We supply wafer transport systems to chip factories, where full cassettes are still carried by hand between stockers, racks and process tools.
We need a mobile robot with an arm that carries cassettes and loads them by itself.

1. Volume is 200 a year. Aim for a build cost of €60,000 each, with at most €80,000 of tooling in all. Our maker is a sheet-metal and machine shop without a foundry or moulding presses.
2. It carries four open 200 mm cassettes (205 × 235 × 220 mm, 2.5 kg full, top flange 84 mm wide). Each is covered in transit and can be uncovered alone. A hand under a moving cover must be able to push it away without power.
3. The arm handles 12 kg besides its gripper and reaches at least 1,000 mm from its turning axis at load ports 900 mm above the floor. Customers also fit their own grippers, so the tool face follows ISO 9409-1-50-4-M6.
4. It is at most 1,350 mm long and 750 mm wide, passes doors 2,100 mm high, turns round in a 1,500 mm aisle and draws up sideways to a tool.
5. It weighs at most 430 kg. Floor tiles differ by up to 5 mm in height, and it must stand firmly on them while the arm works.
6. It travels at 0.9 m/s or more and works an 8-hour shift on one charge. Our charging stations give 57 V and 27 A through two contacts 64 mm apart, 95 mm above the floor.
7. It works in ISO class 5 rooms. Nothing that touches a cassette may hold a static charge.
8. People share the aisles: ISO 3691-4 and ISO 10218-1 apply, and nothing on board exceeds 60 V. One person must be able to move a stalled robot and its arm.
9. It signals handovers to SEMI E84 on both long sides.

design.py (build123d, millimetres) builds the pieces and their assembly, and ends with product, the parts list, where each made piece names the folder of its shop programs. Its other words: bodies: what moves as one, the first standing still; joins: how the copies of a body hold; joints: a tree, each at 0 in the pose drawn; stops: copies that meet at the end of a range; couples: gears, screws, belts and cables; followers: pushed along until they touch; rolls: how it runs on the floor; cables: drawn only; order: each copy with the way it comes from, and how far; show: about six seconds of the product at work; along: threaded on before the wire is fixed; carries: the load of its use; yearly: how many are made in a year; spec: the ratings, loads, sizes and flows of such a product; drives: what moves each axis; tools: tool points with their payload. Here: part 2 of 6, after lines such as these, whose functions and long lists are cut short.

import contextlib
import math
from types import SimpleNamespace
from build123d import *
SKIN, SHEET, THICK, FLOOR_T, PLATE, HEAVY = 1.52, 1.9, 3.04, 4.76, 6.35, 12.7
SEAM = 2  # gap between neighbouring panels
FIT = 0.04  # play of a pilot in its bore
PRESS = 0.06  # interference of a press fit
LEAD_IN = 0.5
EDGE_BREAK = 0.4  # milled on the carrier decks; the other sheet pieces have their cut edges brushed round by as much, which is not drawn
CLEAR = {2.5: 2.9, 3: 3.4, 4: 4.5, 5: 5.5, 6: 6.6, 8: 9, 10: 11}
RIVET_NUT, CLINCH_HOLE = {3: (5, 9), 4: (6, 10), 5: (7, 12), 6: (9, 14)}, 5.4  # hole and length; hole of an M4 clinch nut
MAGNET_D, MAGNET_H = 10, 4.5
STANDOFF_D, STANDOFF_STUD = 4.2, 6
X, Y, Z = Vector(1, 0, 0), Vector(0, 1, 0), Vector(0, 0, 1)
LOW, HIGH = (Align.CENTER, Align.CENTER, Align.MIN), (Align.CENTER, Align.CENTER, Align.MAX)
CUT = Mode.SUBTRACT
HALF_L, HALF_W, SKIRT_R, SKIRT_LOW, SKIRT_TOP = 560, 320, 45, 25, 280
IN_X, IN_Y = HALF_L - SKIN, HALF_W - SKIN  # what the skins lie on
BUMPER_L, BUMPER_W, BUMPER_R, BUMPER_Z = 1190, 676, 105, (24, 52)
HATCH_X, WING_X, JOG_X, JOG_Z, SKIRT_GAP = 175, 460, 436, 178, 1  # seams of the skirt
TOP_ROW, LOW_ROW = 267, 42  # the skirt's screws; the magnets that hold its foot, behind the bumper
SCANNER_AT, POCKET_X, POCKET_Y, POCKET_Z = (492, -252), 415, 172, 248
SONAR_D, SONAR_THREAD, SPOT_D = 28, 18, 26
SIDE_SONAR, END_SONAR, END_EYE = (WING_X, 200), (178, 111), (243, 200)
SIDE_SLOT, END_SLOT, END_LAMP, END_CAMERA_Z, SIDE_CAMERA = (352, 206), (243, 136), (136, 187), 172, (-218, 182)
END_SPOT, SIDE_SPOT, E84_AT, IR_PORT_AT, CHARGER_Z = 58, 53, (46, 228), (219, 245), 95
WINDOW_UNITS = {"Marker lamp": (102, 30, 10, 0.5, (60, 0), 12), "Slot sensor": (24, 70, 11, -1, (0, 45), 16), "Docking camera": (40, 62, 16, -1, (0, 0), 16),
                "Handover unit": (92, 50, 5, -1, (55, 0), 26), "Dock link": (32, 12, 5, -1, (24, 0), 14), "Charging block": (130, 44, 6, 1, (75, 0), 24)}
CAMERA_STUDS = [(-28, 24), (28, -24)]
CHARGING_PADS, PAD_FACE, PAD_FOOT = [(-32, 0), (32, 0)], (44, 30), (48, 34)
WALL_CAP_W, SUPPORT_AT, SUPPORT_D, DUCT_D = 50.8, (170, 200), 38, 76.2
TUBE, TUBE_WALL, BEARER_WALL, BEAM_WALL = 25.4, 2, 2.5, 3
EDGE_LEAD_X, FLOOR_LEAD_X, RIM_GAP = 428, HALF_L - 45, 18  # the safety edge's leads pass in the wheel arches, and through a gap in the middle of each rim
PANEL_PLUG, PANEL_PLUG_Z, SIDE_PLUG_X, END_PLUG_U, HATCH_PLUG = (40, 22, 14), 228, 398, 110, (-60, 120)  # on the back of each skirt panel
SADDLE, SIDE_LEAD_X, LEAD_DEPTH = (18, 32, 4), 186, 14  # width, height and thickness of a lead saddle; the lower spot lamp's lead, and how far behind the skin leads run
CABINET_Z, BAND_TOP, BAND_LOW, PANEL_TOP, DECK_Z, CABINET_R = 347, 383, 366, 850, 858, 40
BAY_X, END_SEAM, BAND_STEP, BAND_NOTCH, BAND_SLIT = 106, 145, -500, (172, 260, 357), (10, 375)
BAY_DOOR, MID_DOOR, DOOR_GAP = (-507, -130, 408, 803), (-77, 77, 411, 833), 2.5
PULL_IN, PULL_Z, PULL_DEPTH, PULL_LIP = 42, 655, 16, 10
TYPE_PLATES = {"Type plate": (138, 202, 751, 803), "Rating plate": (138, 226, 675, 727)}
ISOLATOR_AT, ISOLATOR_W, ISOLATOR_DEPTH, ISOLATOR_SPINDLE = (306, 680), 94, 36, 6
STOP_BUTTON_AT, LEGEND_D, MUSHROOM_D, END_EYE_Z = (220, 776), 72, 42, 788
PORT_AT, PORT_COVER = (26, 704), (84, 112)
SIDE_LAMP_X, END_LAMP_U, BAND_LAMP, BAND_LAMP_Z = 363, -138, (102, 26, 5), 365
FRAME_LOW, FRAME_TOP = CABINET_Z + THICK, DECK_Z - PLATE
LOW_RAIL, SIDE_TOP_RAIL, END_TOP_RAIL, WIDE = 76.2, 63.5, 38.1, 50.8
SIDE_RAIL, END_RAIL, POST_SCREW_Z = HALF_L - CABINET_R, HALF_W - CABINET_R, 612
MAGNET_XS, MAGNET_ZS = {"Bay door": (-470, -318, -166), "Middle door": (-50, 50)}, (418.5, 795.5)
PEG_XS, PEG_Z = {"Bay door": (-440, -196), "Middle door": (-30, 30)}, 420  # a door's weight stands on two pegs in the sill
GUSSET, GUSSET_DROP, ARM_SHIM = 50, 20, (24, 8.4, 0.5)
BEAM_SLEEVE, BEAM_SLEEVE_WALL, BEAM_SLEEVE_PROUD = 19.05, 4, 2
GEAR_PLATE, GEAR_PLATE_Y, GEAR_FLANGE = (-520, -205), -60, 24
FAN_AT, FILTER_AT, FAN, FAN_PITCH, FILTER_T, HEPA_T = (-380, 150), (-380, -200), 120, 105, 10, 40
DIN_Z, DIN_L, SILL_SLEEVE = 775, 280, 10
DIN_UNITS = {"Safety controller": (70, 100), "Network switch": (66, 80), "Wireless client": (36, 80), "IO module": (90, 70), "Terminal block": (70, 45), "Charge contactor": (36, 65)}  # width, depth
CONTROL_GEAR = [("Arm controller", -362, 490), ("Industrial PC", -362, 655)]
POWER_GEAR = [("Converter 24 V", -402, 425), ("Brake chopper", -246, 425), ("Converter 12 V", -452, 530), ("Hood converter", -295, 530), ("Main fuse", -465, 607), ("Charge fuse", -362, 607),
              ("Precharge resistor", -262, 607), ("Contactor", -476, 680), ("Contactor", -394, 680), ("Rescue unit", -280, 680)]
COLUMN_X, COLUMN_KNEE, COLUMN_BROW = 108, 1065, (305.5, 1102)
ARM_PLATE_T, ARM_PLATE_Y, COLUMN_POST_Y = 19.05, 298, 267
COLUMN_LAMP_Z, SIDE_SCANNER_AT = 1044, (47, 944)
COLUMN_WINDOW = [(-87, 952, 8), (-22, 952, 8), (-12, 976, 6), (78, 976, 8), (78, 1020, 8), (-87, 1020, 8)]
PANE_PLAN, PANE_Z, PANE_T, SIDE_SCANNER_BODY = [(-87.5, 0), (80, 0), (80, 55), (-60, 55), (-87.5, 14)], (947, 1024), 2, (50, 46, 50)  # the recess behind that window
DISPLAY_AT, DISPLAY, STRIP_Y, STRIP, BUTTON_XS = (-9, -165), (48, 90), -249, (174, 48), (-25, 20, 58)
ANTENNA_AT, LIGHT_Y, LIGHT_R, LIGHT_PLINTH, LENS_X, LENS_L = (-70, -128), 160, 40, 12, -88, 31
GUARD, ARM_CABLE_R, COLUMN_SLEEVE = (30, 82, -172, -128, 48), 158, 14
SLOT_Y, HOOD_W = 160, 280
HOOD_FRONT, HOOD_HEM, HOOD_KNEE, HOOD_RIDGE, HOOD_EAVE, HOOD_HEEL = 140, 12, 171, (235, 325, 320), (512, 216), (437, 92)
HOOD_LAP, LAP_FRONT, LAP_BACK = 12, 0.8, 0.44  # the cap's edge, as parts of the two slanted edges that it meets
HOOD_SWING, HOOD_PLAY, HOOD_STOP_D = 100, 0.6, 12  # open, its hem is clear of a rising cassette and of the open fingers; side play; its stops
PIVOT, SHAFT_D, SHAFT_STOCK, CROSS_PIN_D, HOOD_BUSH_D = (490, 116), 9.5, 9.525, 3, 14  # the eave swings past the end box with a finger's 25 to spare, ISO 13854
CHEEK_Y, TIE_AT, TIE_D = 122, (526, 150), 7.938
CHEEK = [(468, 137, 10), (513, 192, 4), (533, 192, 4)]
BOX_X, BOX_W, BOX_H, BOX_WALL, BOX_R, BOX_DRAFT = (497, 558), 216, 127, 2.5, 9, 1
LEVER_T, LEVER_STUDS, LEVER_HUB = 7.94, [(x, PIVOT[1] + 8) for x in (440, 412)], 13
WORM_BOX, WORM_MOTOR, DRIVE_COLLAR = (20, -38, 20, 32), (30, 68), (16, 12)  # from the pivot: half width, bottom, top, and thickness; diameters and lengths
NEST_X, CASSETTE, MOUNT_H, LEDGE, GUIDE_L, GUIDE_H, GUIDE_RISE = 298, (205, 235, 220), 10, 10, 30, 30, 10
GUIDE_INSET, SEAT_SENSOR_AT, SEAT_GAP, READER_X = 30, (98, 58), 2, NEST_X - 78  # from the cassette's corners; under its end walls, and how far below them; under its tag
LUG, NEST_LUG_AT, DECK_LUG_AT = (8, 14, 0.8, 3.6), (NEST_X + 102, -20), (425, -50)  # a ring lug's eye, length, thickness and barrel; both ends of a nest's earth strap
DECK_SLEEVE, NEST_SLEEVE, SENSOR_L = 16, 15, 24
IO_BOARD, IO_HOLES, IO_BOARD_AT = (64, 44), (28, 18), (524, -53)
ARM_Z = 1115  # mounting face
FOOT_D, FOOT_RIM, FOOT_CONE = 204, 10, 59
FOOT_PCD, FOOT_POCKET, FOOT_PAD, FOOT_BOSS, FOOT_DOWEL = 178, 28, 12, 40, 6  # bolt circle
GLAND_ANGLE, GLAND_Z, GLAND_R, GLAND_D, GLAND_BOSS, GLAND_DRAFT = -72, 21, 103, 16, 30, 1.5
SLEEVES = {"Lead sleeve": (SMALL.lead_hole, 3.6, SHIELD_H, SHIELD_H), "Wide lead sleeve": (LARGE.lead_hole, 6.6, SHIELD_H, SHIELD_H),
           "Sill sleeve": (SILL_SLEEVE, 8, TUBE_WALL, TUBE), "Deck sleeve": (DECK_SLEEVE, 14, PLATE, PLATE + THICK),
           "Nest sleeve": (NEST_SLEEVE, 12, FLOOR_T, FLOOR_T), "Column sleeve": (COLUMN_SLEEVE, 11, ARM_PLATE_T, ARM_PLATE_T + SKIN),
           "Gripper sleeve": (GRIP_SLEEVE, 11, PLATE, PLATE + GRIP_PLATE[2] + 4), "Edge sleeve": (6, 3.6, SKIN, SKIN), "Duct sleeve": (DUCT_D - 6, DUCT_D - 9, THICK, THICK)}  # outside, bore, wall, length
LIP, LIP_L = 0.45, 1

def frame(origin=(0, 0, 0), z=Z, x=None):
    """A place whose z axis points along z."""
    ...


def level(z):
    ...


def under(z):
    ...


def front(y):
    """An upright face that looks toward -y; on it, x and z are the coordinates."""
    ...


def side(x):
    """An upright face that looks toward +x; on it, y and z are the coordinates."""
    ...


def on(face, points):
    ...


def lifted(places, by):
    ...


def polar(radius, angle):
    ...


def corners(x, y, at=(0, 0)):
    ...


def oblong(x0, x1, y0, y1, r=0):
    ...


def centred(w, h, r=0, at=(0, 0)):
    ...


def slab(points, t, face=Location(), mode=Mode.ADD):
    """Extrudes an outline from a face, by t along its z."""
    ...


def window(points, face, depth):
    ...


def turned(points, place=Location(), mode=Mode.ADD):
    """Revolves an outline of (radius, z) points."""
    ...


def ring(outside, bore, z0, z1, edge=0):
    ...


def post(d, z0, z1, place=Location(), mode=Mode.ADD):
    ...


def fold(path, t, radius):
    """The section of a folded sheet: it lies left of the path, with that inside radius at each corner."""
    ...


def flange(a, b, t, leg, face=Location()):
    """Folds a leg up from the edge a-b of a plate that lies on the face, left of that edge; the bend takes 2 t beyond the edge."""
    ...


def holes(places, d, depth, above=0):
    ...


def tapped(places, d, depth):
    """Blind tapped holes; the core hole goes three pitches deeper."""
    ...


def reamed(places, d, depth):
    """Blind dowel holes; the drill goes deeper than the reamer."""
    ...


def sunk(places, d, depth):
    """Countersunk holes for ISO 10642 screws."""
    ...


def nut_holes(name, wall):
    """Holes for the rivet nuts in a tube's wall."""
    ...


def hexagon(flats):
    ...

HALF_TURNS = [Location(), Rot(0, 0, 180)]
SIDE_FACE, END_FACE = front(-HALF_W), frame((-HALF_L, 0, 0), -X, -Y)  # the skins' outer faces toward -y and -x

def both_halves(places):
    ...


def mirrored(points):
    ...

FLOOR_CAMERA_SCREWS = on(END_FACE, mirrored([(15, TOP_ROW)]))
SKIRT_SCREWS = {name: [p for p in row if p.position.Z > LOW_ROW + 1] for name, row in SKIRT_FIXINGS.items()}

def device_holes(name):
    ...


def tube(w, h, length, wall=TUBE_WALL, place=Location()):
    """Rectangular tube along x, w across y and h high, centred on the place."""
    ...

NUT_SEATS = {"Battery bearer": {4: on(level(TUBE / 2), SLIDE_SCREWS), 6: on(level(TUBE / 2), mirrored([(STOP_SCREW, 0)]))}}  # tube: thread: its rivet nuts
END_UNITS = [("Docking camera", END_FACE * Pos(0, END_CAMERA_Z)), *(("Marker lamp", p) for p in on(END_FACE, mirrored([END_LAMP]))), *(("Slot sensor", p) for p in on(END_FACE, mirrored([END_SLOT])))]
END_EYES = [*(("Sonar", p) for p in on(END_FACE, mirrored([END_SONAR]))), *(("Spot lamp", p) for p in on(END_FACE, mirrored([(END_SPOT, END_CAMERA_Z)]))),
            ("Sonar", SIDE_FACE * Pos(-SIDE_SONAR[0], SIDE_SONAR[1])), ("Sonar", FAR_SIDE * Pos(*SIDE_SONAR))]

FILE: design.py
# panel: the units on its studs, and the round ones under ring nuts
SKIRT_UNITS = {"Battery hatch": ([("Handover unit", SIDE_FACE * Pos(*E84_AT))], []),
               "Wheel cover camera": ([("Slot sensor", SIDE_FACE * Pos(-SIDE_SLOT[0], SIDE_SLOT[1])), ("Docking camera", SIDE_FACE * Pos(*SIDE_CAMERA))],
                                      [("Spot lamp", SIDE_FACE * Pos(SIDE_CAMERA[0], SIDE_CAMERA[1] + way * SIDE_SPOT)) for way in (-1, 1)]),
               "Wheel cover scanner": ([("Slot sensor", SIDE_FACE * Pos(*SIDE_SLOT)), ("Dock link", SIDE_FACE * Pos(*IR_PORT_AT))], []),
               "End cover": (END_UNITS, END_EYES),
               "End cover charging": (END_UNITS + [("Charging block", END_FACE * Pos(0, CHARGER_Z))], END_EYES)}
# Each length of the safety edge has its own lead, which goes through its panel. On the panel's back all leads meet in one plug, and saddles keep them off the wheel
EDGE_LEADS = {"Battery hatch": SIDE_FACE * Pos(0, LOW_ROW), "Wheel cover camera": SIDE_FACE * Pos(-EDGE_LEAD_X, LOW_ROW), "Wheel cover scanner": SIDE_FACE * Pos(EDGE_LEAD_X, LOW_ROW),
              "End cover": END_FACE * Pos(0, LOW_ROW)}
PANEL_PLUGS = {"Battery hatch": SIDE_FACE * Pos(*HATCH_PLUG), "Wheel cover camera": SIDE_FACE * Pos(-SIDE_PLUG_X, PANEL_PLUG_Z),
               "Wheel cover scanner": SIDE_FACE * Pos(SIDE_PLUG_X, PANEL_PLUG_Z) * Rot(0, 0, 180), "End cover": END_FACE * Pos(END_PLUG_U, PANEL_PLUG_Z)}
SADDLES = {name: [SIDE_FACE * Pos(way * x, z) * Rot(0, 0, turn) for x, z, turn in [(290, PANEL_PLUG_Z + 4, 90), (EDGE_LEAD_X - 4, 165, 0), *more]]
           for name, way, more in (("Wheel cover camera", -1, [(SIDE_LEAD_X, 185, 0)]), ("Wheel cover scanner", 1, []))}


def unit_studs(name):
    u, v = WINDOW_UNITS[name][4]
    return [(u, v), (-u, -v)] if u or v else CAMERA_STUDS


def unit_openings(units, eyes):
    for name, place in units:
        window(centred(*WINDOW_UNITS[name][:3]), place, SKIN)
        holes(on(place, unit_studs(name)), 3, SKIN)
    if eyes:
        holes([place for _, place in eyes], SONAR_THREAD + 0.4, SKIN)


def window_unit(name):
    """The body and ears of a unit that is held behind a panel; z = 0 is the panel's outer face."""
    w, h, r, proud, _, depth = WINDOW_UNITS[name]
    back = level(-SKIN)
    slab(centred(w + 2, h + 2, r), -depth, back)
    slab(centred(w - 0.8, h - 0.8, r - 0.4), SKIN + proud, back)
    for u, v in unit_studs(name):
        slab(oblong(0, math.hypot(u, v) + 5, -5, 5, 2), -3, back * Rot(0, 0, math.degrees(math.atan2(v, u))))
    holes(on(back, unit_studs(name)), CLEAR[3], 3)


def make_marker_lamp():
    with BuildPart() as lamp:
        window_unit("Marker lamp")
    return lamp.part


def make_slot_sensor():
    with BuildPart() as sensor:
        window_unit("Slot sensor")
        holes(on(level(0), [(0, -16), (0, 16)]), 14, 3)
    return sensor.part


def make_docking_camera():
    with BuildPart() as camera:
        window_unit("Docking camera")
        turned([(0, -1), (15, -1), (15, 2, -1), (9, 2), (9, 0), (0, 0)])
    return camera.part


def make_handover_unit():
    with BuildPart() as unit:
        window_unit("Handover unit")
        window([(-46, -25), (46, -25), (46, 25), (24, 25), (24, -7), (-46, -7)], level(0), 14)
    return unit.part


def make_dock_link():
    with BuildPart() as link:
        window_unit("Dock link")
    return link.part


def make_charging_block():
    with BuildPart() as block:
        window_unit("Charging block")
        for pad in CHARGING_PADS:
            slab(centred(*PAD_FACE, 4, pad), 2, level(-1), CUT)
            slab(centred(*PAD_FOOT, 4, pad), -2, level(-1), CUT)
    return block.part


def make_charging_pad():
    with BuildPart() as pad:  # its foot is moulded into the block
        slab(centred(*PAD_FACE, 4), 4)
        slab(centred(*PAD_FOOT, 4), -2)
    return pad.part


def round_unit(head_d, head_h, thread, length):
    with BuildPart() as unit:
        turned([(0, -length), (thread / 2, -length, -0.8), (thread / 2, 0), (head_d / 2, 0), (head_d / 2, head_h, -0.8), (head_d / 2 - 4, head_h), (head_d / 2 - 4, head_h - 0.5), (0, head_h - 0.5)])
    return unit.part


def make_sonar():
    return round_unit(SONAR_D, 2, SONAR_THREAD, 16)


def make_spot_lamp():
    return round_unit(SPOT_D, 2, SONAR_THREAD, 16)


def make_panel_plug():
    """A socket in an adhesive holder, with its latched plug in; z = 0 is the panel's outer face."""
    w, h, depth = PANEL_PLUG
    with BuildPart() as plug:
        slab(centred(w, h, 2), -depth, level(-SKIN))
        slab(centred(12, 6, 1, (-w / 4, 0)), -2, level(-SKIN - depth))  # latch
    return plug.part


def make_lead_saddle():
    w, h, t = SADDLE
    with BuildPart() as saddle:
        slab(centred(w, w - 2, 2), -1.5, level(-SKIN))
        slab(oblong(-w / 2, w / 2, -SKIN - h, -SKIN - 1), t, front(t / 2))
        slab(oblong(1.2 - w / 2, w / 2 - 1.2, 1.2 - SKIN - h, -SKIN - 3, 2), t, front(t / 2), CUT)
    return saddle.part


def make_ring_nut(thread):
    with BuildPart() as nut:
        slab(hexagon(thread + 5), 4)
        post(thread, 0, 4, mode=CUT)
    return nut.part


def flat_skirt(name, points):
    with BuildPart() as panel:
        slab(points, -SKIN, SIDE_FACE)
        unit_openings(*SKIRT_UNITS[name])
        holes(SKIRT_SCREWS[name], CLEAR[4], SKIN)
        holes([EDGE_LEADS[name]], SLEEVES["Edge sleeve"][0], SKIN)
    return panel.part


def make_battery_hatch():
    return flat_skirt("Battery hatch", oblong(-HATCH_X, HATCH_X, SKIRT_LOW, SKIRT_TOP))


def wheel_cover_edge():
    return [(HATCH_X + SKIRT_GAP, SKIRT_TOP), (HATCH_X + SKIRT_GAP, SKIRT_LOW), (WING_X - SKIRT_GAP, SKIRT_LOW), (WING_X - SKIRT_GAP, JOG_Z - SKIRT_GAP), (JOG_X - SKIRT_GAP, JOG_Z - SKIRT_GAP)]


def make_wheel_cover_camera():
    return flat_skirt("Wheel cover camera", [(-x, z) for x, z in wheel_cover_edge() + [(JOG_X - SKIRT_GAP, SKIRT_TOP)]])


def make_wheel_cover_scanner():
    return flat_skirt("Wheel cover scanner", wheel_cover_edge() + [(JOG_X - SKIRT_GAP, POCKET_Z), (POCKET_X, POCKET_Z), (POCKET_X, SKIRT_TOP)])


def make_end_cover(name="End cover"):
    path = [(-JOG_X, HALF_W), (-HALF_L, HALF_W), (-HALF_L, -HALF_W), (-JOG_X, -HALF_W)]
    with BuildPart() as cover:
        slab(fold(path, SKIN, SKIRT_R - SKIN), SKIRT_TOP - SKIRT_LOW, level(SKIRT_LOW))
        window(oblong(-WING_X, 0, 0, JOG_Z), SIDE_FACE, 2 * HALF_W)
        slab(oblong(-HALF_L - 1, 0, POCKET_Y, HALF_W + 1), SKIRT_TOP, level(POCKET_Z), CUT)
        unit_openings(*SKIRT_UNITS[name])
        holes(on(END_FACE, mirrored([END_EYE])), 10, SKIN)
        holes([EDGE_LEADS["End cover"]], SLEEVES["Edge sleeve"][0], SKIN)
        holes(SKIRT_SCREWS["End cover"] + FLOOR_CAMERA_SCREWS, CLEAR[4], SKIN)
    return cover.part


def make_end_cover_charging():
    return make_end_cover("End cover charging")


def make_floor_camera():
    with BuildPart() as camera:
        slab([(-HALF_L - 4, TOP_ROW - 6), (-HALF_L, TOP_ROW - 6), (-HALF_L, SKIRT_TOP), (-HALF_L + 64, SKIRT_TOP), (-HALF_L + 64, SKIRT_TOP + 6, 2), (-HALF_L - 4, SKIRT_TOP + 6, 3)], 50, front(25))
        holes(lifted(FLOOR_CAMERA_SCREWS, 4), CLEAR[4], 4)
        holes([END_FACE * Pos(0, SKIRT_TOP - 3, 4)], 8, 1.5)
    return camera.part


def safety_edge(x0, x1, y1):
    """The length of the bumper's loop between x0 and x1, up to y1; its lead leaves from the channel in its back."""
    low, high = BUMPER_Z
    with BuildPart() as edge:
        slab(centred(BUMPER_L, BUMPER_W, BUMPER_R), high - low, level(low))
        fillet(edge.edges().group_by(Axis.Z)[-1] + edge.edges().group_by(Axis.Z)[0], 7)
        slab(centred(2 * HALF_L, 2 * HALF_W, SKIRT_R), high - low, level(low), CUT)
        slab(centred(2 * HALF_L + 6, 2 * HALF_W + 6, SKIRT_R + 3), 10, level(LOW_ROW - 5), CUT)
        slab(oblong(x0, x1, -BUMPER_W, y1), high, mode=Mode.INTERSECT)
    return edge.part


def make_end_bumper():
    return safety_edge(-BUMPER_L, -WING_X, BUMPER_W)


def make_wheel_bumper():
    half = (WING_X - HATCH_X) / 2 - SKIRT_GAP
    return safety_edge(-half, half, 0)


def make_hatch_bumper():
    return safety_edge(-HATCH_X, HATCH_X, 0)


# ---------------------------------------------------------------- cabinet frame
SIDE_ROWS = {"Door panel": [(-485, 830), (-298, 830), (-114, 830), (-114, POST_SCREW_Z), (-114, 380), (-298, 380), (-468, 380)],
             "Middle panel": mirrored([(98, 840), (98, POST_SCREW_Z), (98, 398)]),
             "Corner panel": [(128, 830), (505, 830), (128, 410), (505, 410)],
             "Door band": [(-458, 358), (-180, 358)], "Lamp band": [(-97, 371), (102, 371), (295, 371), (452, 371)]}
END_ROWS = {"Door panel": [(156, 830), (END_SEAM + 8, POST_SCREW_Z), (156, 410)], "Corner panel": [(-265, 830), (-68, 830), (134, 830), (END_SEAM - 8, POST_SCREW_Z), (134, 410), (-62, 410), (-265, 410)],
            "Door band": [(217, 371)], "Lamp band": [(-212, 371), (-45, 371), (120, 371)]}
FAR_END = Rot(0, 0, 180) * END_FACE
SIDE_LAMP, END_LAMP_AT = SIDE_FACE * Pos(SIDE_LAMP_X, BAND_LAMP_Z), END_FACE * Pos(END_LAMP_U, BAND_LAMP_Z)
LAMP_SCREWS = mirrored([(40, 0)])
RAIL_Y, RAIL_X = TUBE / 2 - IN_Y, TUBE / 2 - IN_X
SIDE_DECK_SCREWS, END_DECK_SCREWS, CROSS_DECK_SCREWS = (160, 330, 490), (-150, 150), (-220, 0, 220)
CROSS_DECK_X = 121
DOORS = {"Bay door": BAY_DOOR, "Middle door": MID_DOOR}
STAY_REACH = {"Bay door": BAY_DOOR[0] + PULL_IN + SIDE_RAIL - TUBE, "Middle door": MID_DOOR[0] + PULL_IN + BAY_X - WIDE / 2}


def panel_screws(name):
    """A panel's screws; those that wrap the +x corner have their end rows on the far end."""
    return on(SIDE_FACE, SIDE_ROWS[name]) + on(END_FACE if name.startswith("Door") else FAR_END, END_ROWS.get(name, []))


def rail_seats(face, rows, z0, z1):
    return on(face * level(-SKIN), [p for row in rows.values() for p in row if z0 < p[1] < z1])


def door_seats(xs, z, doors=MAGNET_XS):
    return on(SIDE_FACE * level(-SKIN), [(x, z) for name in doors for x in xs[name]])


POST_FOOT, POST_FACE = FRAME_LOW + LOW_RAIL, front(-TUBE / 2)
BEAM_Z, BEAM_X = ARM_Z - ARM_PLATE_T - ARM_SHIM[2] - TUBE, COLUMN_X - SHEET - TUBE / 2
WALL_SCREW_ZS, WALL_SCREW_U = (FRAME_TOP + 32, BEAM_Z - 32), 13
PLATE_BOLTS = corners(BEAM_X, 130) + corners(BEAM_X, 205)
NUT_SEATS |= {"Side sill": {4: rail_seats(SIDE_FACE, SIDE_ROWS, FRAME_LOW, POST_FOOT), 3: on(SIDE_LAMP * level(-SKIN), LAMP_SCREWS)},
              "End sill": {4: rail_seats(END_FACE, END_ROWS, FRAME_LOW, POST_FOOT), 3: on(END_LAMP_AT * level(-SKIN), LAMP_SCREWS)},
              "Side rail": {4: rail_seats(SIDE_FACE, SIDE_ROWS, FRAME_TOP - SIDE_TOP_RAIL, FRAME_TOP), 5: on(level(FRAME_TOP), mirrored([(x, RAIL_Y) for x in SIDE_DECK_SCREWS]))},
              "End rail": {4: rail_seats(END_FACE, END_ROWS, FRAME_TOP - END_TOP_RAIL, FRAME_TOP), 5: on(level(FRAME_TOP), [(RAIL_X, y) for y in END_DECK_SCREWS])},
              "Middle post": {4: on(POST_FACE, mirrored([(8, POST_SCREW_Z)]))}, "Seam post": {4: on(POST_FACE, mirrored([(8, POST_SCREW_Z)]))},
              "Column post": {4: on(POST_FACE, [(WALL_SCREW_U, z) for z in WALL_SCREW_ZS])},
              "Deck beam": {5: on(level(WIDE / 2), [(u, BAY_X - CROSS_DECK_X) for u in CROSS_DECK_SCREWS])}}


def make_side_sill():
    with BuildPart() as rail:
        tube(TUBE, LOW_RAIL, 2 * SIDE_RAIL, place=Pos(0, RAIL_Y, FRAME_LOW + LOW_RAIL / 2))
        nut_holes("Side sill", TUBE_WALL)
        holes(door_seats(MAGNET_XS, MAGNET_ZS[0]), MAGNET_D, TUBE_WALL)
        holes(door_seats(PEG_XS, PEG_Z), CLEAR[4], TUBE_WALL)
        holes([SIDE_LAMP * level(-SKIN)], SILL_SLEEVE, TUBE)
    return rail.part


def make_side_rail():
    with BuildPart() as rail:
        tube(TUBE, SIDE_TOP_RAIL, 2 * SIDE_RAIL, place=Pos(0, RAIL_Y, FRAME_TOP - SIDE_TOP_RAIL / 2))
        nut_holes("Side rail", TUBE_WALL)
        holes(door_seats(MAGNET_XS, MAGNET_ZS[1]), MAGNET_D, TUBE_WALL)
    return rail.part


def make_end_sill():
    with BuildPart() as rail:
        tube(TUBE, LOW_RAIL, 2 * END_RAIL, place=Pos(RAIL_X, 0, FRAME_LOW + LOW_RAIL / 2) * Rot(0, 0, 90))
        nut_holes("End sill", TUBE_WALL)
        holes([END_LAMP_AT * level(-SKIN)], SILL_SLEEVE, TUBE)
    return rail.part


def make_end_rail():
    with BuildPart() as rail:
        tube(TUBE, END_TOP_RAIL, 2 * END_RAIL, place=Pos(RAIL_X, 0, FRAME_TOP - END_TOP_RAIL / 2) * Rot(0, 0, 90))
        nut_holes("End rail", TUBE_WALL)
    return rail.part


def make_corner_gusset():
    x, y = TUBE - IN_X, TUBE - IN_Y
    with BuildPart() as gusset:
        slab([(x, -END_RAIL), (-SIDE_RAIL, y), (GUSSET - SIDE_RAIL, y), (x, GUSSET - END_RAIL)], FLOOR_T, level(-FLOOR_T / 2))
    return gusset.part


def make_door_stay():
    """Welded to a post, behind a door's pull; either end may be at the post."""
    with BuildPart() as stay:
        slab(oblong(-STAY_REACH["Bay door"], STAY_REACH["Middle door"], -10, 10), -FLOOR_T)
        holes([level(0)], 4, FLOOR_T)
    return stay.part


def upright(width, z0, z1, name=None):
    """A post whose face looks toward -y."""
    with BuildPart() as part:
        tube(TUBE, width, z1 - z0, place=level((z0 + z1) / 2) * Rot(0, 90, 0))
        if name:
            nut_holes(name, TUBE_WALL)
    return part.part


def make_side_post():
    return upright(TUBE, POST_FOOT, FRAME_TOP - SIDE_TOP_RAIL)


def make_middle_post():
    return upright(WIDE, POST_FOOT, FRAME_TOP - SIDE_TOP_RAIL, "Middle post")


def make_end_post():
    return upright(TUBE, POST_FOOT, FRAME_TOP - END_TOP_RAIL)


def make_seam_post():
    return upright(WIDE, POST_FOOT, FRAME_TOP - END_TOP_RAIL, "Seam post")


def make_column_post():
    return upright(WIDE, FRAME_TOP, BEAM_Z, "Column post")


def make_floor_beam():
    with BuildPart() as beam:
        tube(WIDE, WIDE, 2 * (IN_Y - TUBE), BEAM_WALL)
        holes(on(level(WIDE / 2), mirrored([(SUPPORT_AT[1], 0)])), BEAM_SLEEVE + 0.45, BEAM_WALL)
        holes(on(under(-WIDE / 2), mirrored([(SUPPORT_AT[1], 0)])), CLEAR[10], BEAM_WALL)
    return beam.part


def make_beam_sleeve():
    """Carries a cabinet bolt's clamping force across the hollow beam."""
    with BuildPart() as sleeve:
        turned(ring(BEAM_SLEEVE, BEAM_SLEEVE - 2 * BEAM_SLEEVE_WALL, BEAM_WALL, WIDE + BEAM_SLEEVE_PROUD))
    return sleeve.part


def make_deck_beam():
    with BuildPart() as beam:
        tube(WIDE, WIDE, 2 * (IN_Y - TUBE), BEAM_WALL)
        nut_holes("Deck beam", BEAM_WALL)
    return beam.part


def make_arm_beam():
    with BuildPart() as beam:
        Box(2 * COLUMN_POST_Y + WIDE, TUBE, TUBE, align=LOW)
        holes(on(level(TUBE), [(y, 0) for x, y in PLATE_BOLTS if x > 0]), 8, TUBE)
    return beam.part


GEAR_FEET = [(x, GEAR_PLATE_Y + GEAR_FLANGE - 9) for x in (-490, -362, -235)]
GEAR_HEADS = [(x, GEAR_PLATE_Y - GEAR_FLANGE + 10) for x in (-410, -270)]
FLOOR_NUTS = both_halves(on(level(FRAME_LOW), GEAR_FEET + corners(FAN_PITCH / 2, FAN_PITCH / 2, FAN_AT) + corners(FAN_PITCH / 2, FAN_PITCH / 2, FILTER_AT)))


def make_cabinet_floor():
    top = level(FRAME_LOW)
    with BuildPart() as floor:
        slab(centred(2 * IN_X, 2 * IN_Y, CABINET_R - SKIN), -THICK, top)
        holes(on(top, corners(*SUPPORT_AT)), CLEAR[10], THICK)
        holes([top], DUCT_D - 6, THICK)
        holes(both_halves(on(top, [FAN_AT, FILTER_AT])), FAN - 8, THICK)
        holes(FLOOR_NUTS, CLINCH_HOLE, THICK)
    return floor.part


def make_fan():
    with BuildPart() as fan:
        slab(centred(FAN, FAN, 6), 25)
        turned(ring(FAN - 6, 44, 3, 25), mode=CUT)
        with Locations(level(14)), PolarLocations(38, 7):
            Box(34, 26, 1.5, rotation=(35, 0, 0))
        with PolarLocations(38, 8):
            Cylinder(12, 3, align=LOW, mode=CUT)
        holes(on(level(25), corners(FAN_PITCH / 2, FAN_PITCH / 2)), CLEAR[4], 25)
    return fan.part


def make_exhaust_filter():
    with BuildPart() as part:  # its pleats are left off
        slab(centred(FAN, FAN, 6), HEPA_T)
        holes([level(HEPA_T), under(0)], FAN - 8, 2)
        holes(on(level(HEPA_T), corners(FAN_PITCH / 2, FAN_PITCH / 2)), CLEAR[4], HEPA_T)
    return part.part


def make_inlet_filter():
    with BuildPart() as part:
        slab(centred(FAN, FAN, 6), FILTER_T)
        with GridLocations(1, 11, 1, 7):
            Box(72, 7, FILTER_T, align=LOW, mode=CUT)
        holes(on(level(FILTER_T), corners(FAN_PITCH / 2, FAN_PITCH / 2)), CLEAR[4], FILTER_T)
    return part.part


GEAR_FACE, DIN_SCREWS = front(GEAR_PLATE_Y), mirrored([(DIN_L / 2 - 6, 0)])
DIN_AT = GEAR_FACE * Pos(sum(GEAR_PLATE) / 2, DIN_Z)


def gear_nuts(gear):
    return on(level(FRAME_TOP), GEAR_HEADS) + on(DIN_AT, DIN_SCREWS) + [GEAR_FACE * Pos(x, z) * Pos(*p) for name, x, z in gear for p in device_holes(name)]


def gear_plate(gear):
    """Screwed down by its foot and head; both sides are folded back to stiffen it."""
    back, face, low, high = GEAR_PLATE_Y + SHEET, frame((0, GEAR_PLATE_Y, 0), Y, -X), FRAME_LOW + 3 * SHEET, FRAME_TOP - 3 * SHEET
    with BuildPart() as plate:
        slab(fold([(GEAR_PLATE_Y + GEAR_FLANGE, FRAME_LOW + SHEET), (back, FRAME_LOW + SHEET), (back, FRAME_TOP), (GEAR_PLATE_Y - GEAR_FLANGE, FRAME_TOP)], SHEET, SHEET), GEAR_PLATE[1] - GEAR_PLATE[0], side(GEAR_PLATE[0]))
        for x, start, end in zip(GEAR_PLATE, (low, high), (high, low)):  # seen from behind, x is turned round
            flange((-x, start), (-x, end), SHEET, GEAR_FLANGE, face)
        holes(on(level(FRAME_LOW + SHEET), GEAR_FEET), CLEAR[4], SHEET)
        holes(gear_nuts(gear), CLINCH_HOLE, SHEET)
    return plate.part


def make_control_plate():
    return gear_plate(CONTROL_GEAR)


def make_power_plate():
    return gear_plate(POWER_GEAR)


def make_din_rail():
    with BuildPart() as rail:  # IEC 60715 TH 35 x 7.5
        slab(fold([(-17.5, 6.5), (-13.5, 6.5), (-13.5, 0), (13.5, 0), (13.5, 6.5), (17.5, 6.5)], 1, 0.5), DIN_L, side(-DIN_L / 2))
        holes(on(level(1), DIN_SCREWS), CLEAR[4], 1)
    return rail.part


def rail_terminals(name):
    w = DIN_UNITS[name][0]
    return [(u, v) for v in (-38, 38) for u in range(8 - w // 2, w // 2 - 4, 10)]


def rail_unit(name):
    w, depth = DIN_UNITS[name]
    catch = [(16, 7.5), (16, 20), (17.5, 20), (17.5, 6.5), (16.9, 6.5), (17.7, 4), (18.7, 4), (18.7, 20), (20.5, 20), (20.5, 2)]
    half = catch + [(45, 2), (45, depth - 15), (30, depth - 15), (30, depth)]
    with BuildPart() as unit:
        slab(half + [(-y, z) for y, z in half[::-1]], w, side(-w / 2))
        holes(on(level(depth - 15), rail_terminals(name)), 5, 4)
    return unit.part


def make_safety_controller():
    return rail_unit("Safety controller")


def make_network_switch():
    return rail_unit("Network switch")


def make_wireless_client():
    return rail_unit("Wireless client")


def make_io_module():
    return rail_unit("IO module")


def make_charge_contactor():
    return rail_unit("Charge contactor")


def make_terminal_block():
    return rail_unit("Terminal block")


# ---------------------------------------------------------------- cabinet skins
DOOR_CORNER = [(-HALF_L, -END_SEAM - SEAM / 2), (-HALF_L, -HALF_W), (-BAY_X - SEAM / 2, -HALF_W)]
STOP_BUTTON = END_FACE * Pos(*STOP_BUTTON_AT)
PORT, PORT_SCREWS = FAR_END * Pos(*PORT_AT), [(34, 48), (-34, -48)]
END_SENSOR = FAR_END * Pos(0, END_EYE_Z)
ISOLATOR, ISOLATOR_STUDS = SIDE_FACE * Pos(*ISOLATOR_AT), corners(ISOLATOR_W / 2 + 16, 35)
SWITCH_SCREWS = corners(24, 24)


def wrapped(path, z0, z1):
    slab(fold(path, SKIN, CABINET_R - SKIN), z1 - z0, level(z0))


def long_corner(x):
    return [(x + SEAM / 2, -HALF_W), (HALF_L, -HALF_W), (HALF_L, END_SEAM - SEAM / 2)]

def make_door_panel():
    with BuildPart() as panel:
        wrapped(DOOR_CORNER, BAND_LOW + SEAM, PANEL_TOP)
        slab(oblong(-HALF_L - 1, BAND_STEP + SEAM, -HALF_W - 1, 0), BAND_TOP + SEAM, mode=CUT)
        window(oblong(*BAY_DOOR, 4), SIDE_FACE, SKIN)
        holes([STOP_BUTTON], 22.5, SKIN)
        holes(panel_screws("Door panel"), CLEAR[4], SKIN)
    return panel.part


def make_corner_panel(isolator=False):
    with BuildPart() as panel:
        wrapped(long_corner(BAY_X), BAND_TOP + 2 * SEAM, PANEL_TOP)
        window(centred(PORT_COVER[0] - 28, PORT_COVER[1] - 28, 4), PORT, SKIN)
        holes(on(PORT, PORT_SCREWS), CLINCH_HOLE, SKIN)
        holes([END_SENSOR], SONAR_THREAD + 0.4, SKIN)
        holes(panel_screws("Corner panel"), CLEAR[4], SKIN)
        if isolator:
            window(centred(ISOLATOR_W, ISOLATOR_W, 12), ISOLATOR, SKIN)
            holes(on(ISOLATOR, ISOLATOR_STUDS), 3, SKIN)
    return panel.part


def make_isolator_panel():
    return make_corner_panel(True)


def make_middle_panel():
    with BuildPart() as panel:
        slab(oblong(SEAM / 2 - BAY_X, BAY_X - SEAM / 2, BAND_TOP + SEAM, DECK_Z), -SKIN, SIDE_FACE)
        window(oblong(*MID_DOOR, 4), SIDE_FACE, SKIN)
        holes(panel_screws("Middle panel"), CLEAR[4], SKIN)
    return panel.part


def pull_at(opening):
    return SIDE_FACE * Pos(opening[0] + PULL_IN, PULL_Z)


def door(name, opening):
    x0, x1, z0, z1 = opening
    with BuildPart() as leaf:
        slab(oblong(x0 + DOOR_GAP, x1 - DOOR_GAP, z0 + DOOR_GAP, z1 - DOOR_GAP, 2), -SKIN, SIDE_FACE)
        window(centred(22, 52, 3), pull_at(opening), SKIN)
        holes(lifted(door_seats(PEG_XS, PEG_Z, [name]), SKIN), 4, SKIN)
    return leaf.part


def make_bay_door():
    return door("Bay door", BAY_DOOR)


def make_middle_door():
    return door("Middle door", MID_DOOR)


def make_door_pull():
    with BuildPart() as pull:
        slab(centred(27, 57, 4), 0.6)
        slab(centred(22, 52, 3), -PULL_DEPTH)
        window(oblong(-9, 9, -24, 24 - PULL_LIP, 2), level(0.6), 3)
        window(centred(18, 48, 2), level(-SKIN), PULL_DEPTH - SKIN - 2)
        holes([level(2 - PULL_DEPTH)], CLEAR[4], 2)
    return pull.part


def make_type_plate(name):
    with BuildPart() as plate:
        slab(oblong(*TYPE_PLATES[name], 2), 0.5, SIDE_FACE)
    return plate.part


def make_door_band():
    with BuildPart() as band:
        wrapped(DOOR_CORNER, CABINET_Z, BAND_TOP)
        window(oblong(BAND_STEP, 0, BAND_LOW, BAND_TOP), SIDE_FACE, SKIN)
        holes(panel_screws("Door band"), CLEAR[4], SKIN)
    return band.part


def make_lamp_band():
    with BuildPart() as band:
        wrapped(long_corner(-BAY_X), CABINET_Z, BAND_TOP)
        window(oblong(*BAND_NOTCH[:2], CABINET_Z, BAND_NOTCH[2]), SIDE_FACE, SKIN)
        window(oblong(BAND_NOTCH[1] - BAND_SLIT[0], BAND_NOTCH[1], CABINET_Z, BAND_SLIT[1]), SIDE_FACE, SKIN)
        for place in (SIDE_LAMP, Rot(0, 0, 180) * END_LAMP_AT):
            window(centred(BAND_LAMP[0] + 1, BAND_LAMP[1] + 1, 8), place, SKIN)
        holes(panel_screws("Lamp band"), CLEAR[4], SKIN)
    return band.part


def make_band_lamp():
    w, h, t = BAND_LAMP
    with BuildPart() as lamp:
        slab(centred(w, h, 8), t)
        holes(on(level(t), LAMP_SCREWS), CLEAR[3], t)
        holes(on(level(t), LAMP_SCREWS), 6.5, 2)
    return lamp.part


def make_port_cover():
    with BuildPart() as cover:
        slab(centred(*PORT_COVER, 4), SKIN)
        holes(on(level(SKIN), PORT_SCREWS), CLEAR[4], SKIN)
    return cover.part


def make_end_sonar():
    return round_unit(24, 2, SONAR_THREAD, 16)


def make_brow_camera():
    return round_unit(22, 9, SONAR_THREAD, 16)


def make_legend_disc():
    with BuildPart() as disc:
        turned([(11.2, 0), (LEGEND_D / 2, 0), (LEGEND_D / 2, 2, -0.5), (11.2, 2)])
    return disc.part


def make_stop_collar():
    with BuildPart() as collar:
        turned([(11.2, 2), (LEGEND_D / 2 - 6, 2), (LEGEND_D / 2 - 7, 7, 1), (MUSHROOM_D / 2 + 2, 7), (MUSHROOM_D / 2 + 2, 3), (11.2, 3)])
    return collar.part


def make_stop_button():
    with BuildPart() as button:
        turned([(0, -40), (11, -40, -1), (11, 3), (14, 3), (14, 8), (MUSHROOM_D / 2, 8), (MUSHROOM_D / 2, 14, 4), (0, 15)])
    return button.part


def make_isolator_recess():
    w, edge, ear, floor = ISOLATOR_W / 2 + 2, ISOLATOR_W / 2, ISOLATOR_W / 2 + 25, -ISOLATOR_DEPTH - SKIN
    with BuildPart() as recess:
        slab(fold([(-ear, -2 * SKIN), (-w - SKIN, -2 * SKIN), (-w - SKIN, floor), (w + SKIN, floor), (w + SKIN, -2 * SKIN), (ear, -2 * SKIN)], SKIN, SKIN), 2 * edge, front(edge))
        for half in HALF_TURNS:
            flange((1 - edge, -edge), (edge - 1, -edge), SKIN, ISOLATOR_DEPTH - 0.5, half * level(floor))
        holes(on(level(-SKIN), ISOLATOR_STUDS), CLEAR[3], SKIN)
        holes([level(-ISOLATOR_DEPTH)], 12, SKIN)
        holes(on(level(-ISOLATOR_DEPTH), SWITCH_SCREWS), CLEAR[4], SKIN)
    return recess.part


def make_isolator_switch():
    with BuildPart() as switch:
        slab(centred(64, 64, 4), -55, level(-SKIN))
        holes(on(level(-SKIN), SWITCH_SCREWS), 4, 10)
        slab(centred(ISOLATOR_SPINDLE, ISOLATOR_SPINDLE), 14 + SKIN, level(-SKIN))
    return switch.part


def make_isolator_knob():
    with BuildPart() as knob:
        turned([(0, 3), (36, 3), (36, 16, 3), (0, 16)])
        slab(centred(16, 72, 6), 16, level(16))
        window(centred(ISOLATOR_SPINDLE, ISOLATOR_SPINDLE), level(14), 11)
    return knob.part


# ---------------------------------------------------------------- column
BROW = Vector(0, HALF_W - COLUMN_BROW[0], COLUMN_BROW[1] - COLUMN_KNEE)
BROW_FACE = frame(Vector(0, -HALF_W, COLUMN_KNEE) + BROW / 2, X.cross(BROW), X)
COLUMN_SCREWS = on(SIDE_FACE, mirrored([(97, 870), (97, 1010)])) + on(BROW_FACE, mirrored([(97, 2)]))
WALL_SCREWS = on(side(COLUMN_X), mirrored([(COLUMN_POST_Y + WALL_SCREW_U, z) for z in WALL_SCREW_ZS]))
WALL_NUTS = [p for p in both_halves(lifted(COLUMN_SCREWS, -SKIN)) if p.position.X > 0]
COLUMN_UNITS = [("Marker lamp", SIDE_FACE * Pos(0, COLUMN_LAMP_Z))], [("Brow camera", BROW_FACE * Pos(0, 3))]
SIDE_SCANNER, SIDE_SCANNER_SCREWS = SIDE_FACE * Pos(*SIDE_SCANNER_AT, -SKIN), corners(20, 18)
PANE_SCREW_AT = (-7, 919)
PANE_SCREW = SIDE_FACE * Pos(*PANE_SCREW_AT)
TOP, COVER_TOP = level(ARM_Z), level(ARM_Z + SKIN)
COVER_SCREWS = corners(98, 286) + corners(98, 258) + corners(98, 100)
STRIP_SCREWS = mirrored([(80, STRIP_Y)])
LIGHT_SCREWS = [(LENS_X + 12, LIGHT_Y + LIGHT_R + 9), (LENS_X + 3 * LENS_L - 12, LIGHT_Y + LIGHT_R + 9)]
GUARD_SCREWS = [(GUARD[0] + 10, GUARD[2] - 7), (GUARD[1] - 10, GUARD[2] - 7)]
ARM_CABLE_AT, LIGHT_CABLE_AT = polar(ARM_CABLE_R, GLAND_ANGLE), (LENS_X + 1.5 * LENS_L, LIGHT_Y)


def make_column_wall():
    inset = SKIN + 2 * SHEET
    edge, knee, brow = HALF_W - inset, COLUMN_KNEE - 1, Vector(BROW.Y, BROW.Z).normalized()
    face, low, top = frame((COLUMN_X, 0, 0), -X, -Y), FRAME_TOP + 1, COLUMN_BROW[1] - 2
    start = Vector(-HALF_W, COLUMN_KNEE) + Vector(brow.Y, -brow.X) * inset  # on the brow's line
    foot, head = start + brow * ((edge + start.X) / -brow.X), start + brow * ((top - start.Y) / brow.Y)
    with BuildPart() as wall:
        slab([(-edge, low), (edge, low), (edge, foot.Y), (-head.X, top), (head.X, top), (-edge, foot.Y)], SHEET, face)
        flange((edge, DECK_Z + 2), (edge, knee - 6), SHEET, 20, face)
        flange((-edge, knee - 6), (-edge, DECK_Z + 2), SHEET, 20, face)
        a, b = foot + brow * 8, head - brow * 2
        flange((b.X, b.Y), (a.X, a.Y), SHEET, 20, face)
        flange((-a.X, a.Y), (-b.X, b.Y), SHEET, 20, face)
        holes(WALL_NUTS, CLINCH_HOLE, SHEET)
        holes(WALL_SCREWS, CLEAR[4], SHEET)
    return wall.part


def make_column_panel():
    with BuildPart() as panel:
        slab(fold([(-COLUMN_BROW[0], COLUMN_BROW[1]), (-HALF_W, COLUMN_KNEE), (-HALF_W, DECK_Z + SEAM)], SKIN, SKIN), 2 * COLUMN_X, side(-COLUMN_X))
        window(COLUMN_WINDOW, SIDE_FACE, SKIN)
        unit_openings(*COLUMN_UNITS)
        holes(COLUMN_SCREWS, CLEAR[4], SKIN)
        holes([*on(SIDE_SCANNER * level(SKIN), SIDE_SCANNER_SCREWS), PANE_SCREW], CLEAR[3], SKIN)
    return panel.part


def make_column_pane():
    """Closes the column behind the scanner, which looks out of the open window through free air: its field is set to 75 degrees one way and 45 the other."""
    (z0, z1), (x, z), (w, _, depth) = PANE_Z, PANE_SCREW_AT, SIDE_SCANNER_BODY
    path = [(u, v - IN_Y) for u, v in PANE_PLAN[1:] + PANE_PLAN[:1]]
    with BuildPart() as pane:
        slab(fold(path, PANE_T, 1), z1 - z0, level(z0))
        for height in (z0, z1 - PANE_T):
            slab([(u, v, (PANE_T + 1) * (v > -IN_Y)) for u, v in path], PANE_T, level(height))
        slab(centred(w + 1, 2 * depth + 1, 0, (SIDE_SCANNER_AT[0], -IN_Y)), PANE_T, level(z0), CUT)
        slab([(x - 10, z - 8, 4), (x + 10, z - 8, 4), (x + 10, z0), (x - 10, z0)], -PANE_T, SIDE_FACE * level(-SKIN))
        holes([PANE_SCREW * level(-SKIN)], CLEAR[3], PANE_T)
    return pane.part


def make_side_scanner():
    with BuildPart() as scanner:
        slab(centred(*SIDE_SCANNER_BODY[:2], 3), -SIDE_SCANNER_BODY[2])
        turned([(0, 23), (21, 23), (18, 62, 3), (0, 62)], Pos(0, 0, -27) * Rot(-90, 0, 0))
        holes(on(level(0), SIDE_SCANNER_SCREWS), 3, 8)
    return scanner.part


def make_arm_plate():
    t = ARM_PLATE_T
    with BuildPart() as plate:
        slab(centred(2 * COLUMN_X - 5, 2 * ARM_PLATE_Y, 6), -t, TOP)
        window(oblong(BUTTON_XS[0] - 20, BUTTON_XS[-1] + 16, STRIP_Y - 19, STRIP_Y + 19, 8), TOP, t)
        sunk(on(TOP, PLATE_BOLTS), 8, t)
        holes(on(TOP, FOOT_BOLTS), 10, t)
        reamed(on(TOP, FOOT_DOWELS), FOOT_DOWEL, 9)
        holes(on(TOP, [ANTENNA_AT]), 12, t)
        holes(on(TOP, [ARM_CABLE_AT, LIGHT_CABLE_AT, DISPLAY_AT]), COLUMN_SLEEVE, t)
        tapped(on(TOP, COVER_SCREWS + STRIP_SCREWS + LIGHT_SCREWS + GUARD_SCREWS), 4, 9)
    return plate.part


def make_top_cover():
    with BuildPart() as cover:
        slab(centred(2 * COLUMN_X, 2 * ARM_PLATE_Y + 8, 6), SKIN, TOP)
        holes([COVER_TOP], FOOT_D + 1, SKIN)
        window(centred(GLAND_BOSS + 4, 12, 2, (0, -GLAND_R + 3)), COVER_TOP * Rot(0, 0, GLAND_ANGLE + 90), SKIN)
        window(centred(STRIP[0] + 1, STRIP[1] + 1, 4, (0, STRIP_Y)), COVER_TOP, SKIN)
        window(centred(DISPLAY[0] + 1, DISPLAY[1] + 1, 3, DISPLAY_AT), COVER_TOP, SKIN)
        holes(on(COVER_TOP, [ANTENNA_AT, ARM_CABLE_AT, LIGHT_CABLE_AT]), COLUMN_SLEEVE + 2, SKIN)
        holes(on(COVER_TOP, COVER_SCREWS + LIGHT_SCREWS + GUARD_SCREWS), CLEAR[4], SKIN)
    return cover.part


def make_button_strip():
    with BuildPart() as strip:
        slab(centred(*STRIP, 4, (0, STRIP_Y)), SKIN, TOP)
        holes(on(COVER_TOP, [(x, STRIP_Y) for x in BUTTON_XS]), 22.5, SKIN)
        holes(on(COVER_TOP, STRIP_SCREWS), CLEAR[4], SKIN)
    return strip.part


def make_start_button():
    with BuildPart() as button:
        turned([(0, -36), (11, -36, -1), (11, 0), (18, 0), (18, 14, -1), (15, 14), (15, 9), (0, 10)])
    return button.part


def make_push_button():
    with BuildPart() as button:  # its face lies below its collar, where a leaning hand doesn't press it
        turned([(0, -36), (11, -36, -0.8), (11, 0), (14.5, 0), (14.5, 6, -0.8), (11, 6), (11, 2), (0, 2)])
    return button.part


def make_key_switch():
    with BuildPart() as switch:
        turned([(0, -36), (11, -36, -0.8), (11, 0), (14.5, 0), (14.5, 5, -0.8), (10, 5), (10, 14, 1.5), (0, 14)])
        window(centred(2, 9), level(14), 12)  # keyway
    return switch.part


def make_display():
    with BuildPart() as display:
        slab(centred(*DISPLAY, 3), 2.5)
    return display.part


def make_antenna():
    with BuildPart() as antenna:
        turned([(0, -18), (6, -18, -0.8), (6, 0), (19, 0), (18, 16, 5), (0, 16)])
    return antenna.part


def half_round(r, x0, x1):
    with Locations(Pos((x0 + x1) / 2, LIGHT_Y, LIGHT_PLINTH) * Rot(90, 0, 0) * Rot(0, 90, 0)):
        Cylinder(r, x1 - x0, arc_size=180, align=(None, None, Align.CENTER))


def make_stack_light_base():
    x0, x1 = LENS_X - 12, LENS_X + 3 * LENS_L + 8
    with BuildPart() as base:
        slab(oblong(x0, x1, LIGHT_Y - LIGHT_R, LIGHT_Y + LIGHT_R), LIGHT_PLINTH)
        half_round(LIGHT_R, x0, LENS_X)
        half_round(LIGHT_R, LENS_X + 3 * LENS_L, x1)
        slab(oblong(LENS_X + 10, x1, LIGHT_Y - LIGHT_R - 8, LIGHT_Y + LIGHT_R + 16, 3), 2)
        slab(oblong(LENS_X + 10, x1, LIGHT_Y - LIGHT_R - 8, LIGHT_Y - LIGHT_R - 5), 34)  # guard
        slab(centred(14, 14, 3, LIGHT_SCREWS[0]), 2)
        holes(on(level(2), LIGHT_SCREWS), CLEAR[4], 2)
    return base.part


def make_lens():
    with BuildPart() as lens:
        half_round(LIGHT_R - 0.5, 0, LENS_L)
    return lens.part


def make_cable_guard():
    x0, x1, y0, y1, h = GUARD
    with BuildPart() as guard:
        slab([(x0, 0), (x1, 0), (x1, h, 5), (x0, h, 5)], y1 - y0, front(y1))
        slab([(x0 + 2, 0), (x1 - 2, 0), (x1 - 2, h - 2, 3), (x0 + 2, h - 2, 3)], y1 - y0 - 2, front(y1), CUT)
        slab([(x0, y0), (x0, y0 - 14, 4), (x1, y0 - 14, 4), (x1, y0)], 2.5)
        holes(on(level(2.5), GUARD_SCREWS), CLEAR[4], 2.5)
    return guard.part


# ---------------------------------------------------------------- cassette slots
SLOTS = both_halves([Pos(0, y, DECK_Z) for y in (-SLOT_Y, SLOT_Y)])
SIDE_Y = HOOD_W / 2 - 2 * SKIN  # inner face of the hood's lower sides
STAND_BOLTS, BAFFLE_SCREWS = [(476, -96), (476, 50), (541, -96), (541, 50)], [(450, -60), (450, 60)]
WORM_SCREWS, STAND_CABLE = corners(10, 5.5, (PIVOT[0] + 4, PIVOT[1] - 26.5)), (484, -53)
NEST_MOUNTS, NEST_SENSORS = corners(78, 92, (NEST_X, 0)), [(NEST_X + way * SEAT_SENSOR_AT[0], way * SEAT_SENSOR_AT[1]) for way in (-1, 1)]
HOOD_BUMPERS, SHUT_SENSOR = [(HOOD_FRONT + 1, -100), (HOOD_FRONT + 1, 100)], (HOOD_FRONT + 1, 50)
BOX_SCREWS, READER_SCREWS = mirrored([(92, 20)]), [(READER_X, -25), (READER_X, 25)]
LEVER_TOP = [(PIVOT[0] + LEVER_HUB, PIVOT[1] + LEVER_HUB), (LEVER_STUDS[1][0] - 10, LEVER_STUDS[1][1] + 10)]
WORM_Y = CHEEK_Y - THICK - WORM_BOX[3]  # the gearbox's inner face
PIN_YS = (LEVER_T / 2 - SIDE_Y, SIDE_Y - LEVER_T / 2, WORM_Y - DRIVE_COLLAR[1] / 2)
NEST_Z = MOUNT_H + FLOOR_T
NEST = Pos(NEST_X, 0, NEST_Z)
GUIDES = [NEST * Rot(0, 0, 90 * k) * Pos(CASSETTE[k % 2] / 2 + 0.5, way * (CASSETTE[1 - k % 2] / 2 - GUIDE_INSET)) for k in range(4) for way in (-1, 1)]
# The two seat sensors lie on a diagonal and let go when the cassette stands 1 high at either. Turned half round, its tag is 156 from the reader and isn't read
GUIDE_SCREWS = [(7, -8), (7, 8)]
NEST_SCREWS = [place * Pos(*p) for place in GUIDES for p in GUIDE_SCREWS]
NEST_LUG, DECK_LUG = Pos(*NEST_LUG_AT, NEST_Z), Pos(*DECK_LUG_AT) * Rot(0, 0, 90)


def across(point, y, way=1):
    """A place on a slot's crosswise axis through (x, z), looking toward +y or -y; its x is the slot's."""
    return frame((point[0], way * y, point[1]), Y * way, X)


def between(a, b, part):
    return tuple(u + (v - u) * part for u, v in zip(a, b))


def at_open_lever(part, ahead):
    """A point (x, z) so far along the leading edge of an open hood's lever, and so far ahead of it."""
    a, b = (Vector(*PIVOT) + (Vector(*p) - Vector(*PIVOT)).rotate(Axis.Z, -HOOD_SWING) for p in LEVER_TOP)
    return tuple(a + (b - a) * part + (b - a).normalized().cross(Z) * ahead)[:2]


OPEN_SENSOR, HOOD_STOP = at_open_lever(0.42, -1), at_open_lever(0.75, HOOD_STOP_D / 2)  # the lever's edge comes to the sensor's middle in the last 2 degrees


def deck_screws():
    rails = [(x, way * RAIL_Y) for x in SIDE_DECK_SCREWS for way in (-1, 1)] + [(-RAIL_X, y) for y in END_DECK_SCREWS] + [(CROSS_DECK_X, y) for y in CROSS_DECK_SCREWS]
    return on(level(DECK_Z), rails), on(level(DECK_Z), [(-x, -y) for x, y in GEAR_HEADS])


def make_carrier_deck():
    with BuildPart() as deck:
        slab([(COLUMN_X + SEAM, -HALF_W), (HALF_L, -HALF_W, CABINET_R), (HALF_L, HALF_W, CABINET_R), (COLUMN_X + SEAM, HALF_W)], -PLATE, level(DECK_Z))
        chamfer(deck.edges().group_by(Axis.Z)[-1], EDGE_BREAK)
        for places, d in zip(deck_screws(), (5, 4)):
            sunk(places, d, PLATE)
        for slot in SLOTS[:2]:
            holes(on(slot, STAND_BOLTS), 5, PLATE)
            holes(on(slot, BAFFLE_SCREWS + NEST_MOUNTS + HOOD_BUMPERS + [DECK_LUG_AT]), 4, PLATE)
            holes(on(slot, [SHUT_SENSOR]), 8, PLATE)
            holes(on(slot, [STAND_CABLE, (READER_X, 0), *NEST_SENSORS]), DECK_SLEEVE, PLATE)
    return deck.part


KNEE, RIDGE_FRONT, RIDGE_BACK = (HOOD_FRONT, HOOD_KNEE), (HOOD_RIDGE[0], HOOD_RIDGE[2]), HOOD_RIDGE[1:]
LAP_TOP = between(KNEE, RIDGE_FRONT, LAP_FRONT + HOOD_LAP / math.dist(KNEE, RIDGE_FRONT))


def make_hood_front():
    with BuildPart() as part:
        slab(fold([LAP_TOP, KNEE, (HOOD_FRONT, HOOD_HEM)], SKIN, SKIN), 2 * SIDE_Y, front(SIDE_Y))
    return part.part


def make_hood_side():
    heel_top = between(HOOD_HEEL, HOOD_EAVE, LAP_BACK + HOOD_LAP / math.dist(HOOD_HEEL, HOOD_EAVE))
    with BuildPart() as part:
        slab([(HOOD_FRONT, HOOD_HEM), (HOOD_HEEL[0], HOOD_HEM, 4), (*HOOD_HEEL, 10), heel_top, LAP_TOP, (*KNEE, 2 * SKIN)], SKIN, front(0))
        holes(on(front(-SKIN), LEVER_STUDS), 4, SKIN)
    return part.part


def make_hood_cap():
    lip, tail = between(KNEE, RIDGE_FRONT, LAP_FRONT), between(HOOD_HEEL, HOOD_EAVE, LAP_BACK)
    length = math.dist(RIDGE_BACK, HOOD_EAVE)
    down = Vector(HOOD_EAVE[0] - RIDGE_BACK[0], 0, HOOD_EAVE[1] - RIDGE_BACK[1]) / length
    inward = Y.cross(down)
    roof = frame(Vector(RIDGE_BACK[0], 0, RIDGE_BACK[1]) - inward * SKIN, inward, down)  # the long slope's outer face, looking in
    seam = [(roof * Pos(s, 0, 2 * SKIN)).position for s in (4, length)]
    with BuildPart() as cap:
        slab(fold([lip, RIDGE_FRONT, RIDGE_BACK, HOOD_EAVE], SKIN, SKIN), 2 * SIDE_Y, front(SIDE_Y))
        flange((4, -SIDE_Y), (length, -SIDE_Y), SKIN, 3 * SKIN, roof)
        flange((length, SIDE_Y), (4, SIDE_Y), SKIN, 3 * SKIN, roof)
        for y in (HOOD_W / 2, SKIN - HOOD_W / 2):
            slab([lip, tail, (seam[1].X, seam[1].Z), (seam[0].X, seam[0].Z), (RIDGE_BACK[0] - 2, RIDGE_BACK[1]), RIDGE_FRONT], SKIN, front(y))
    return cap.part


def make_hood_lever():
    (x, z), (root, tip) = PIVOT, LEVER_TOP
    with BuildPart() as lever:
        slab([(root[0], z - LEVER_HUB, 7), (*root, 7), (*tip, 6), (tip[0], tip[1] - 20, 6)], LEVER_T, front(0))
        holes(on(front(-LEVER_T), [PIVOT]), SHAFT_D, LEVER_T)
        holes(on(front(-LEVER_T), LEVER_STUDS), CLEAR[4], LEVER_T)
        holes([Pos(x, -LEVER_T / 2, z + LEVER_HUB + 2)], CROSS_PIN_D, 2 * LEVER_HUB + 4)
    return lever.part


def make_hood_shaft():
    with BuildPart() as shaft:
        post(SHAFT_D - FIT, -SIDE_Y, SIDE_Y)
        holes([frame((0, SHAFT_D / 2, z), Y) for z in PIN_YS], CROSS_PIN_D, SHAFT_D)
    return shaft.part


def make_spring_pin(length):
    with BuildPart() as pin:  # without its slit
        turned(ring(CROSS_PIN_D, 0.6 * CROSS_PIN_D, -length / 2, length / 2, 0.2))
    return pin.part


def make_hood_stop():
    with BuildPart() as stop:
        turned([(0, 0), (HOOD_STOP_D / 2, 0), (HOOD_STOP_D / 2, 13, 1), (0, 13)])
        holes([under(0)], 5, 9)
    return stop.part


def make_hood_bush():
    """Pressed into a cheek; the lever, beside its collar, keeps it there."""
    collar = SIDE_Y - LEVER_T - CHEEK_Y - HOOD_PLAY
    with BuildPart() as bush:
        turned([(SHAFT_D / 2 + 0.07, -THICK, -0.3), (HOOD_BUSH_D / 2 + PRESS / 2, -THICK, -LEAD_IN), (HOOD_BUSH_D / 2 + PRESS / 2, 0), (10, 0), (10, collar, -0.3), (SHAFT_D / 2 + 0.07, collar, -LEAD_IN)])
    return bush.part


def make_hood_stand():
    y, back, edge, toe = CHEEK_Y - 2 * THICK, CHEEK[0][0], CHEEK[-1][0], BOX_X[1] - BOX_WALL - 2 * THICK
    with BuildPart() as stand:
        slab(oblong(back, toe, -y, y), THICK)
        flange((back, -y), (edge, -y), THICK, 20)
        flange((edge, y), (back, y), THICK, 20)
        flange((toe, -99), (toe, 99), THICK, 28)
        for face in (front(CHEEK_Y), front(THICK - CHEEK_Y)):
            slab([(back, 10), *CHEEK, (edge, 10)], THICK, face)
            holes(on(face * level(THICK), [PIVOT]), HOOD_BUSH_D, THICK)
            holes(on(face * level(THICK), [TIE_AT]), CLEAR[4], THICK)
            holes(on(face * level(THICK), [HOOD_STOP]), CLEAR[5], THICK)
        holes([across(OPEN_SENSOR, CHEEK_Y, -1)], 8, THICK)
        holes([across(point, CHEEK_Y) for point in WORM_SCREWS], CLEAR[4], THICK)
        top = level(THICK)
        holes(on(top, STAND_BOLTS), CLEAR[5], THICK)
        holes(on(top, [STAND_CABLE]), DECK_SLEEVE + 2 * LIP + 0.6, THICK)
        holes(on(top, corners(*IO_HOLES[::-1], IO_BOARD_AT)), STANDOFF_D, THICK)
        holes(on(side(BOX_X[1] - BOX_WALL), BOX_SCREWS), CLINCH_HOLE, THICK)
    return stand.part
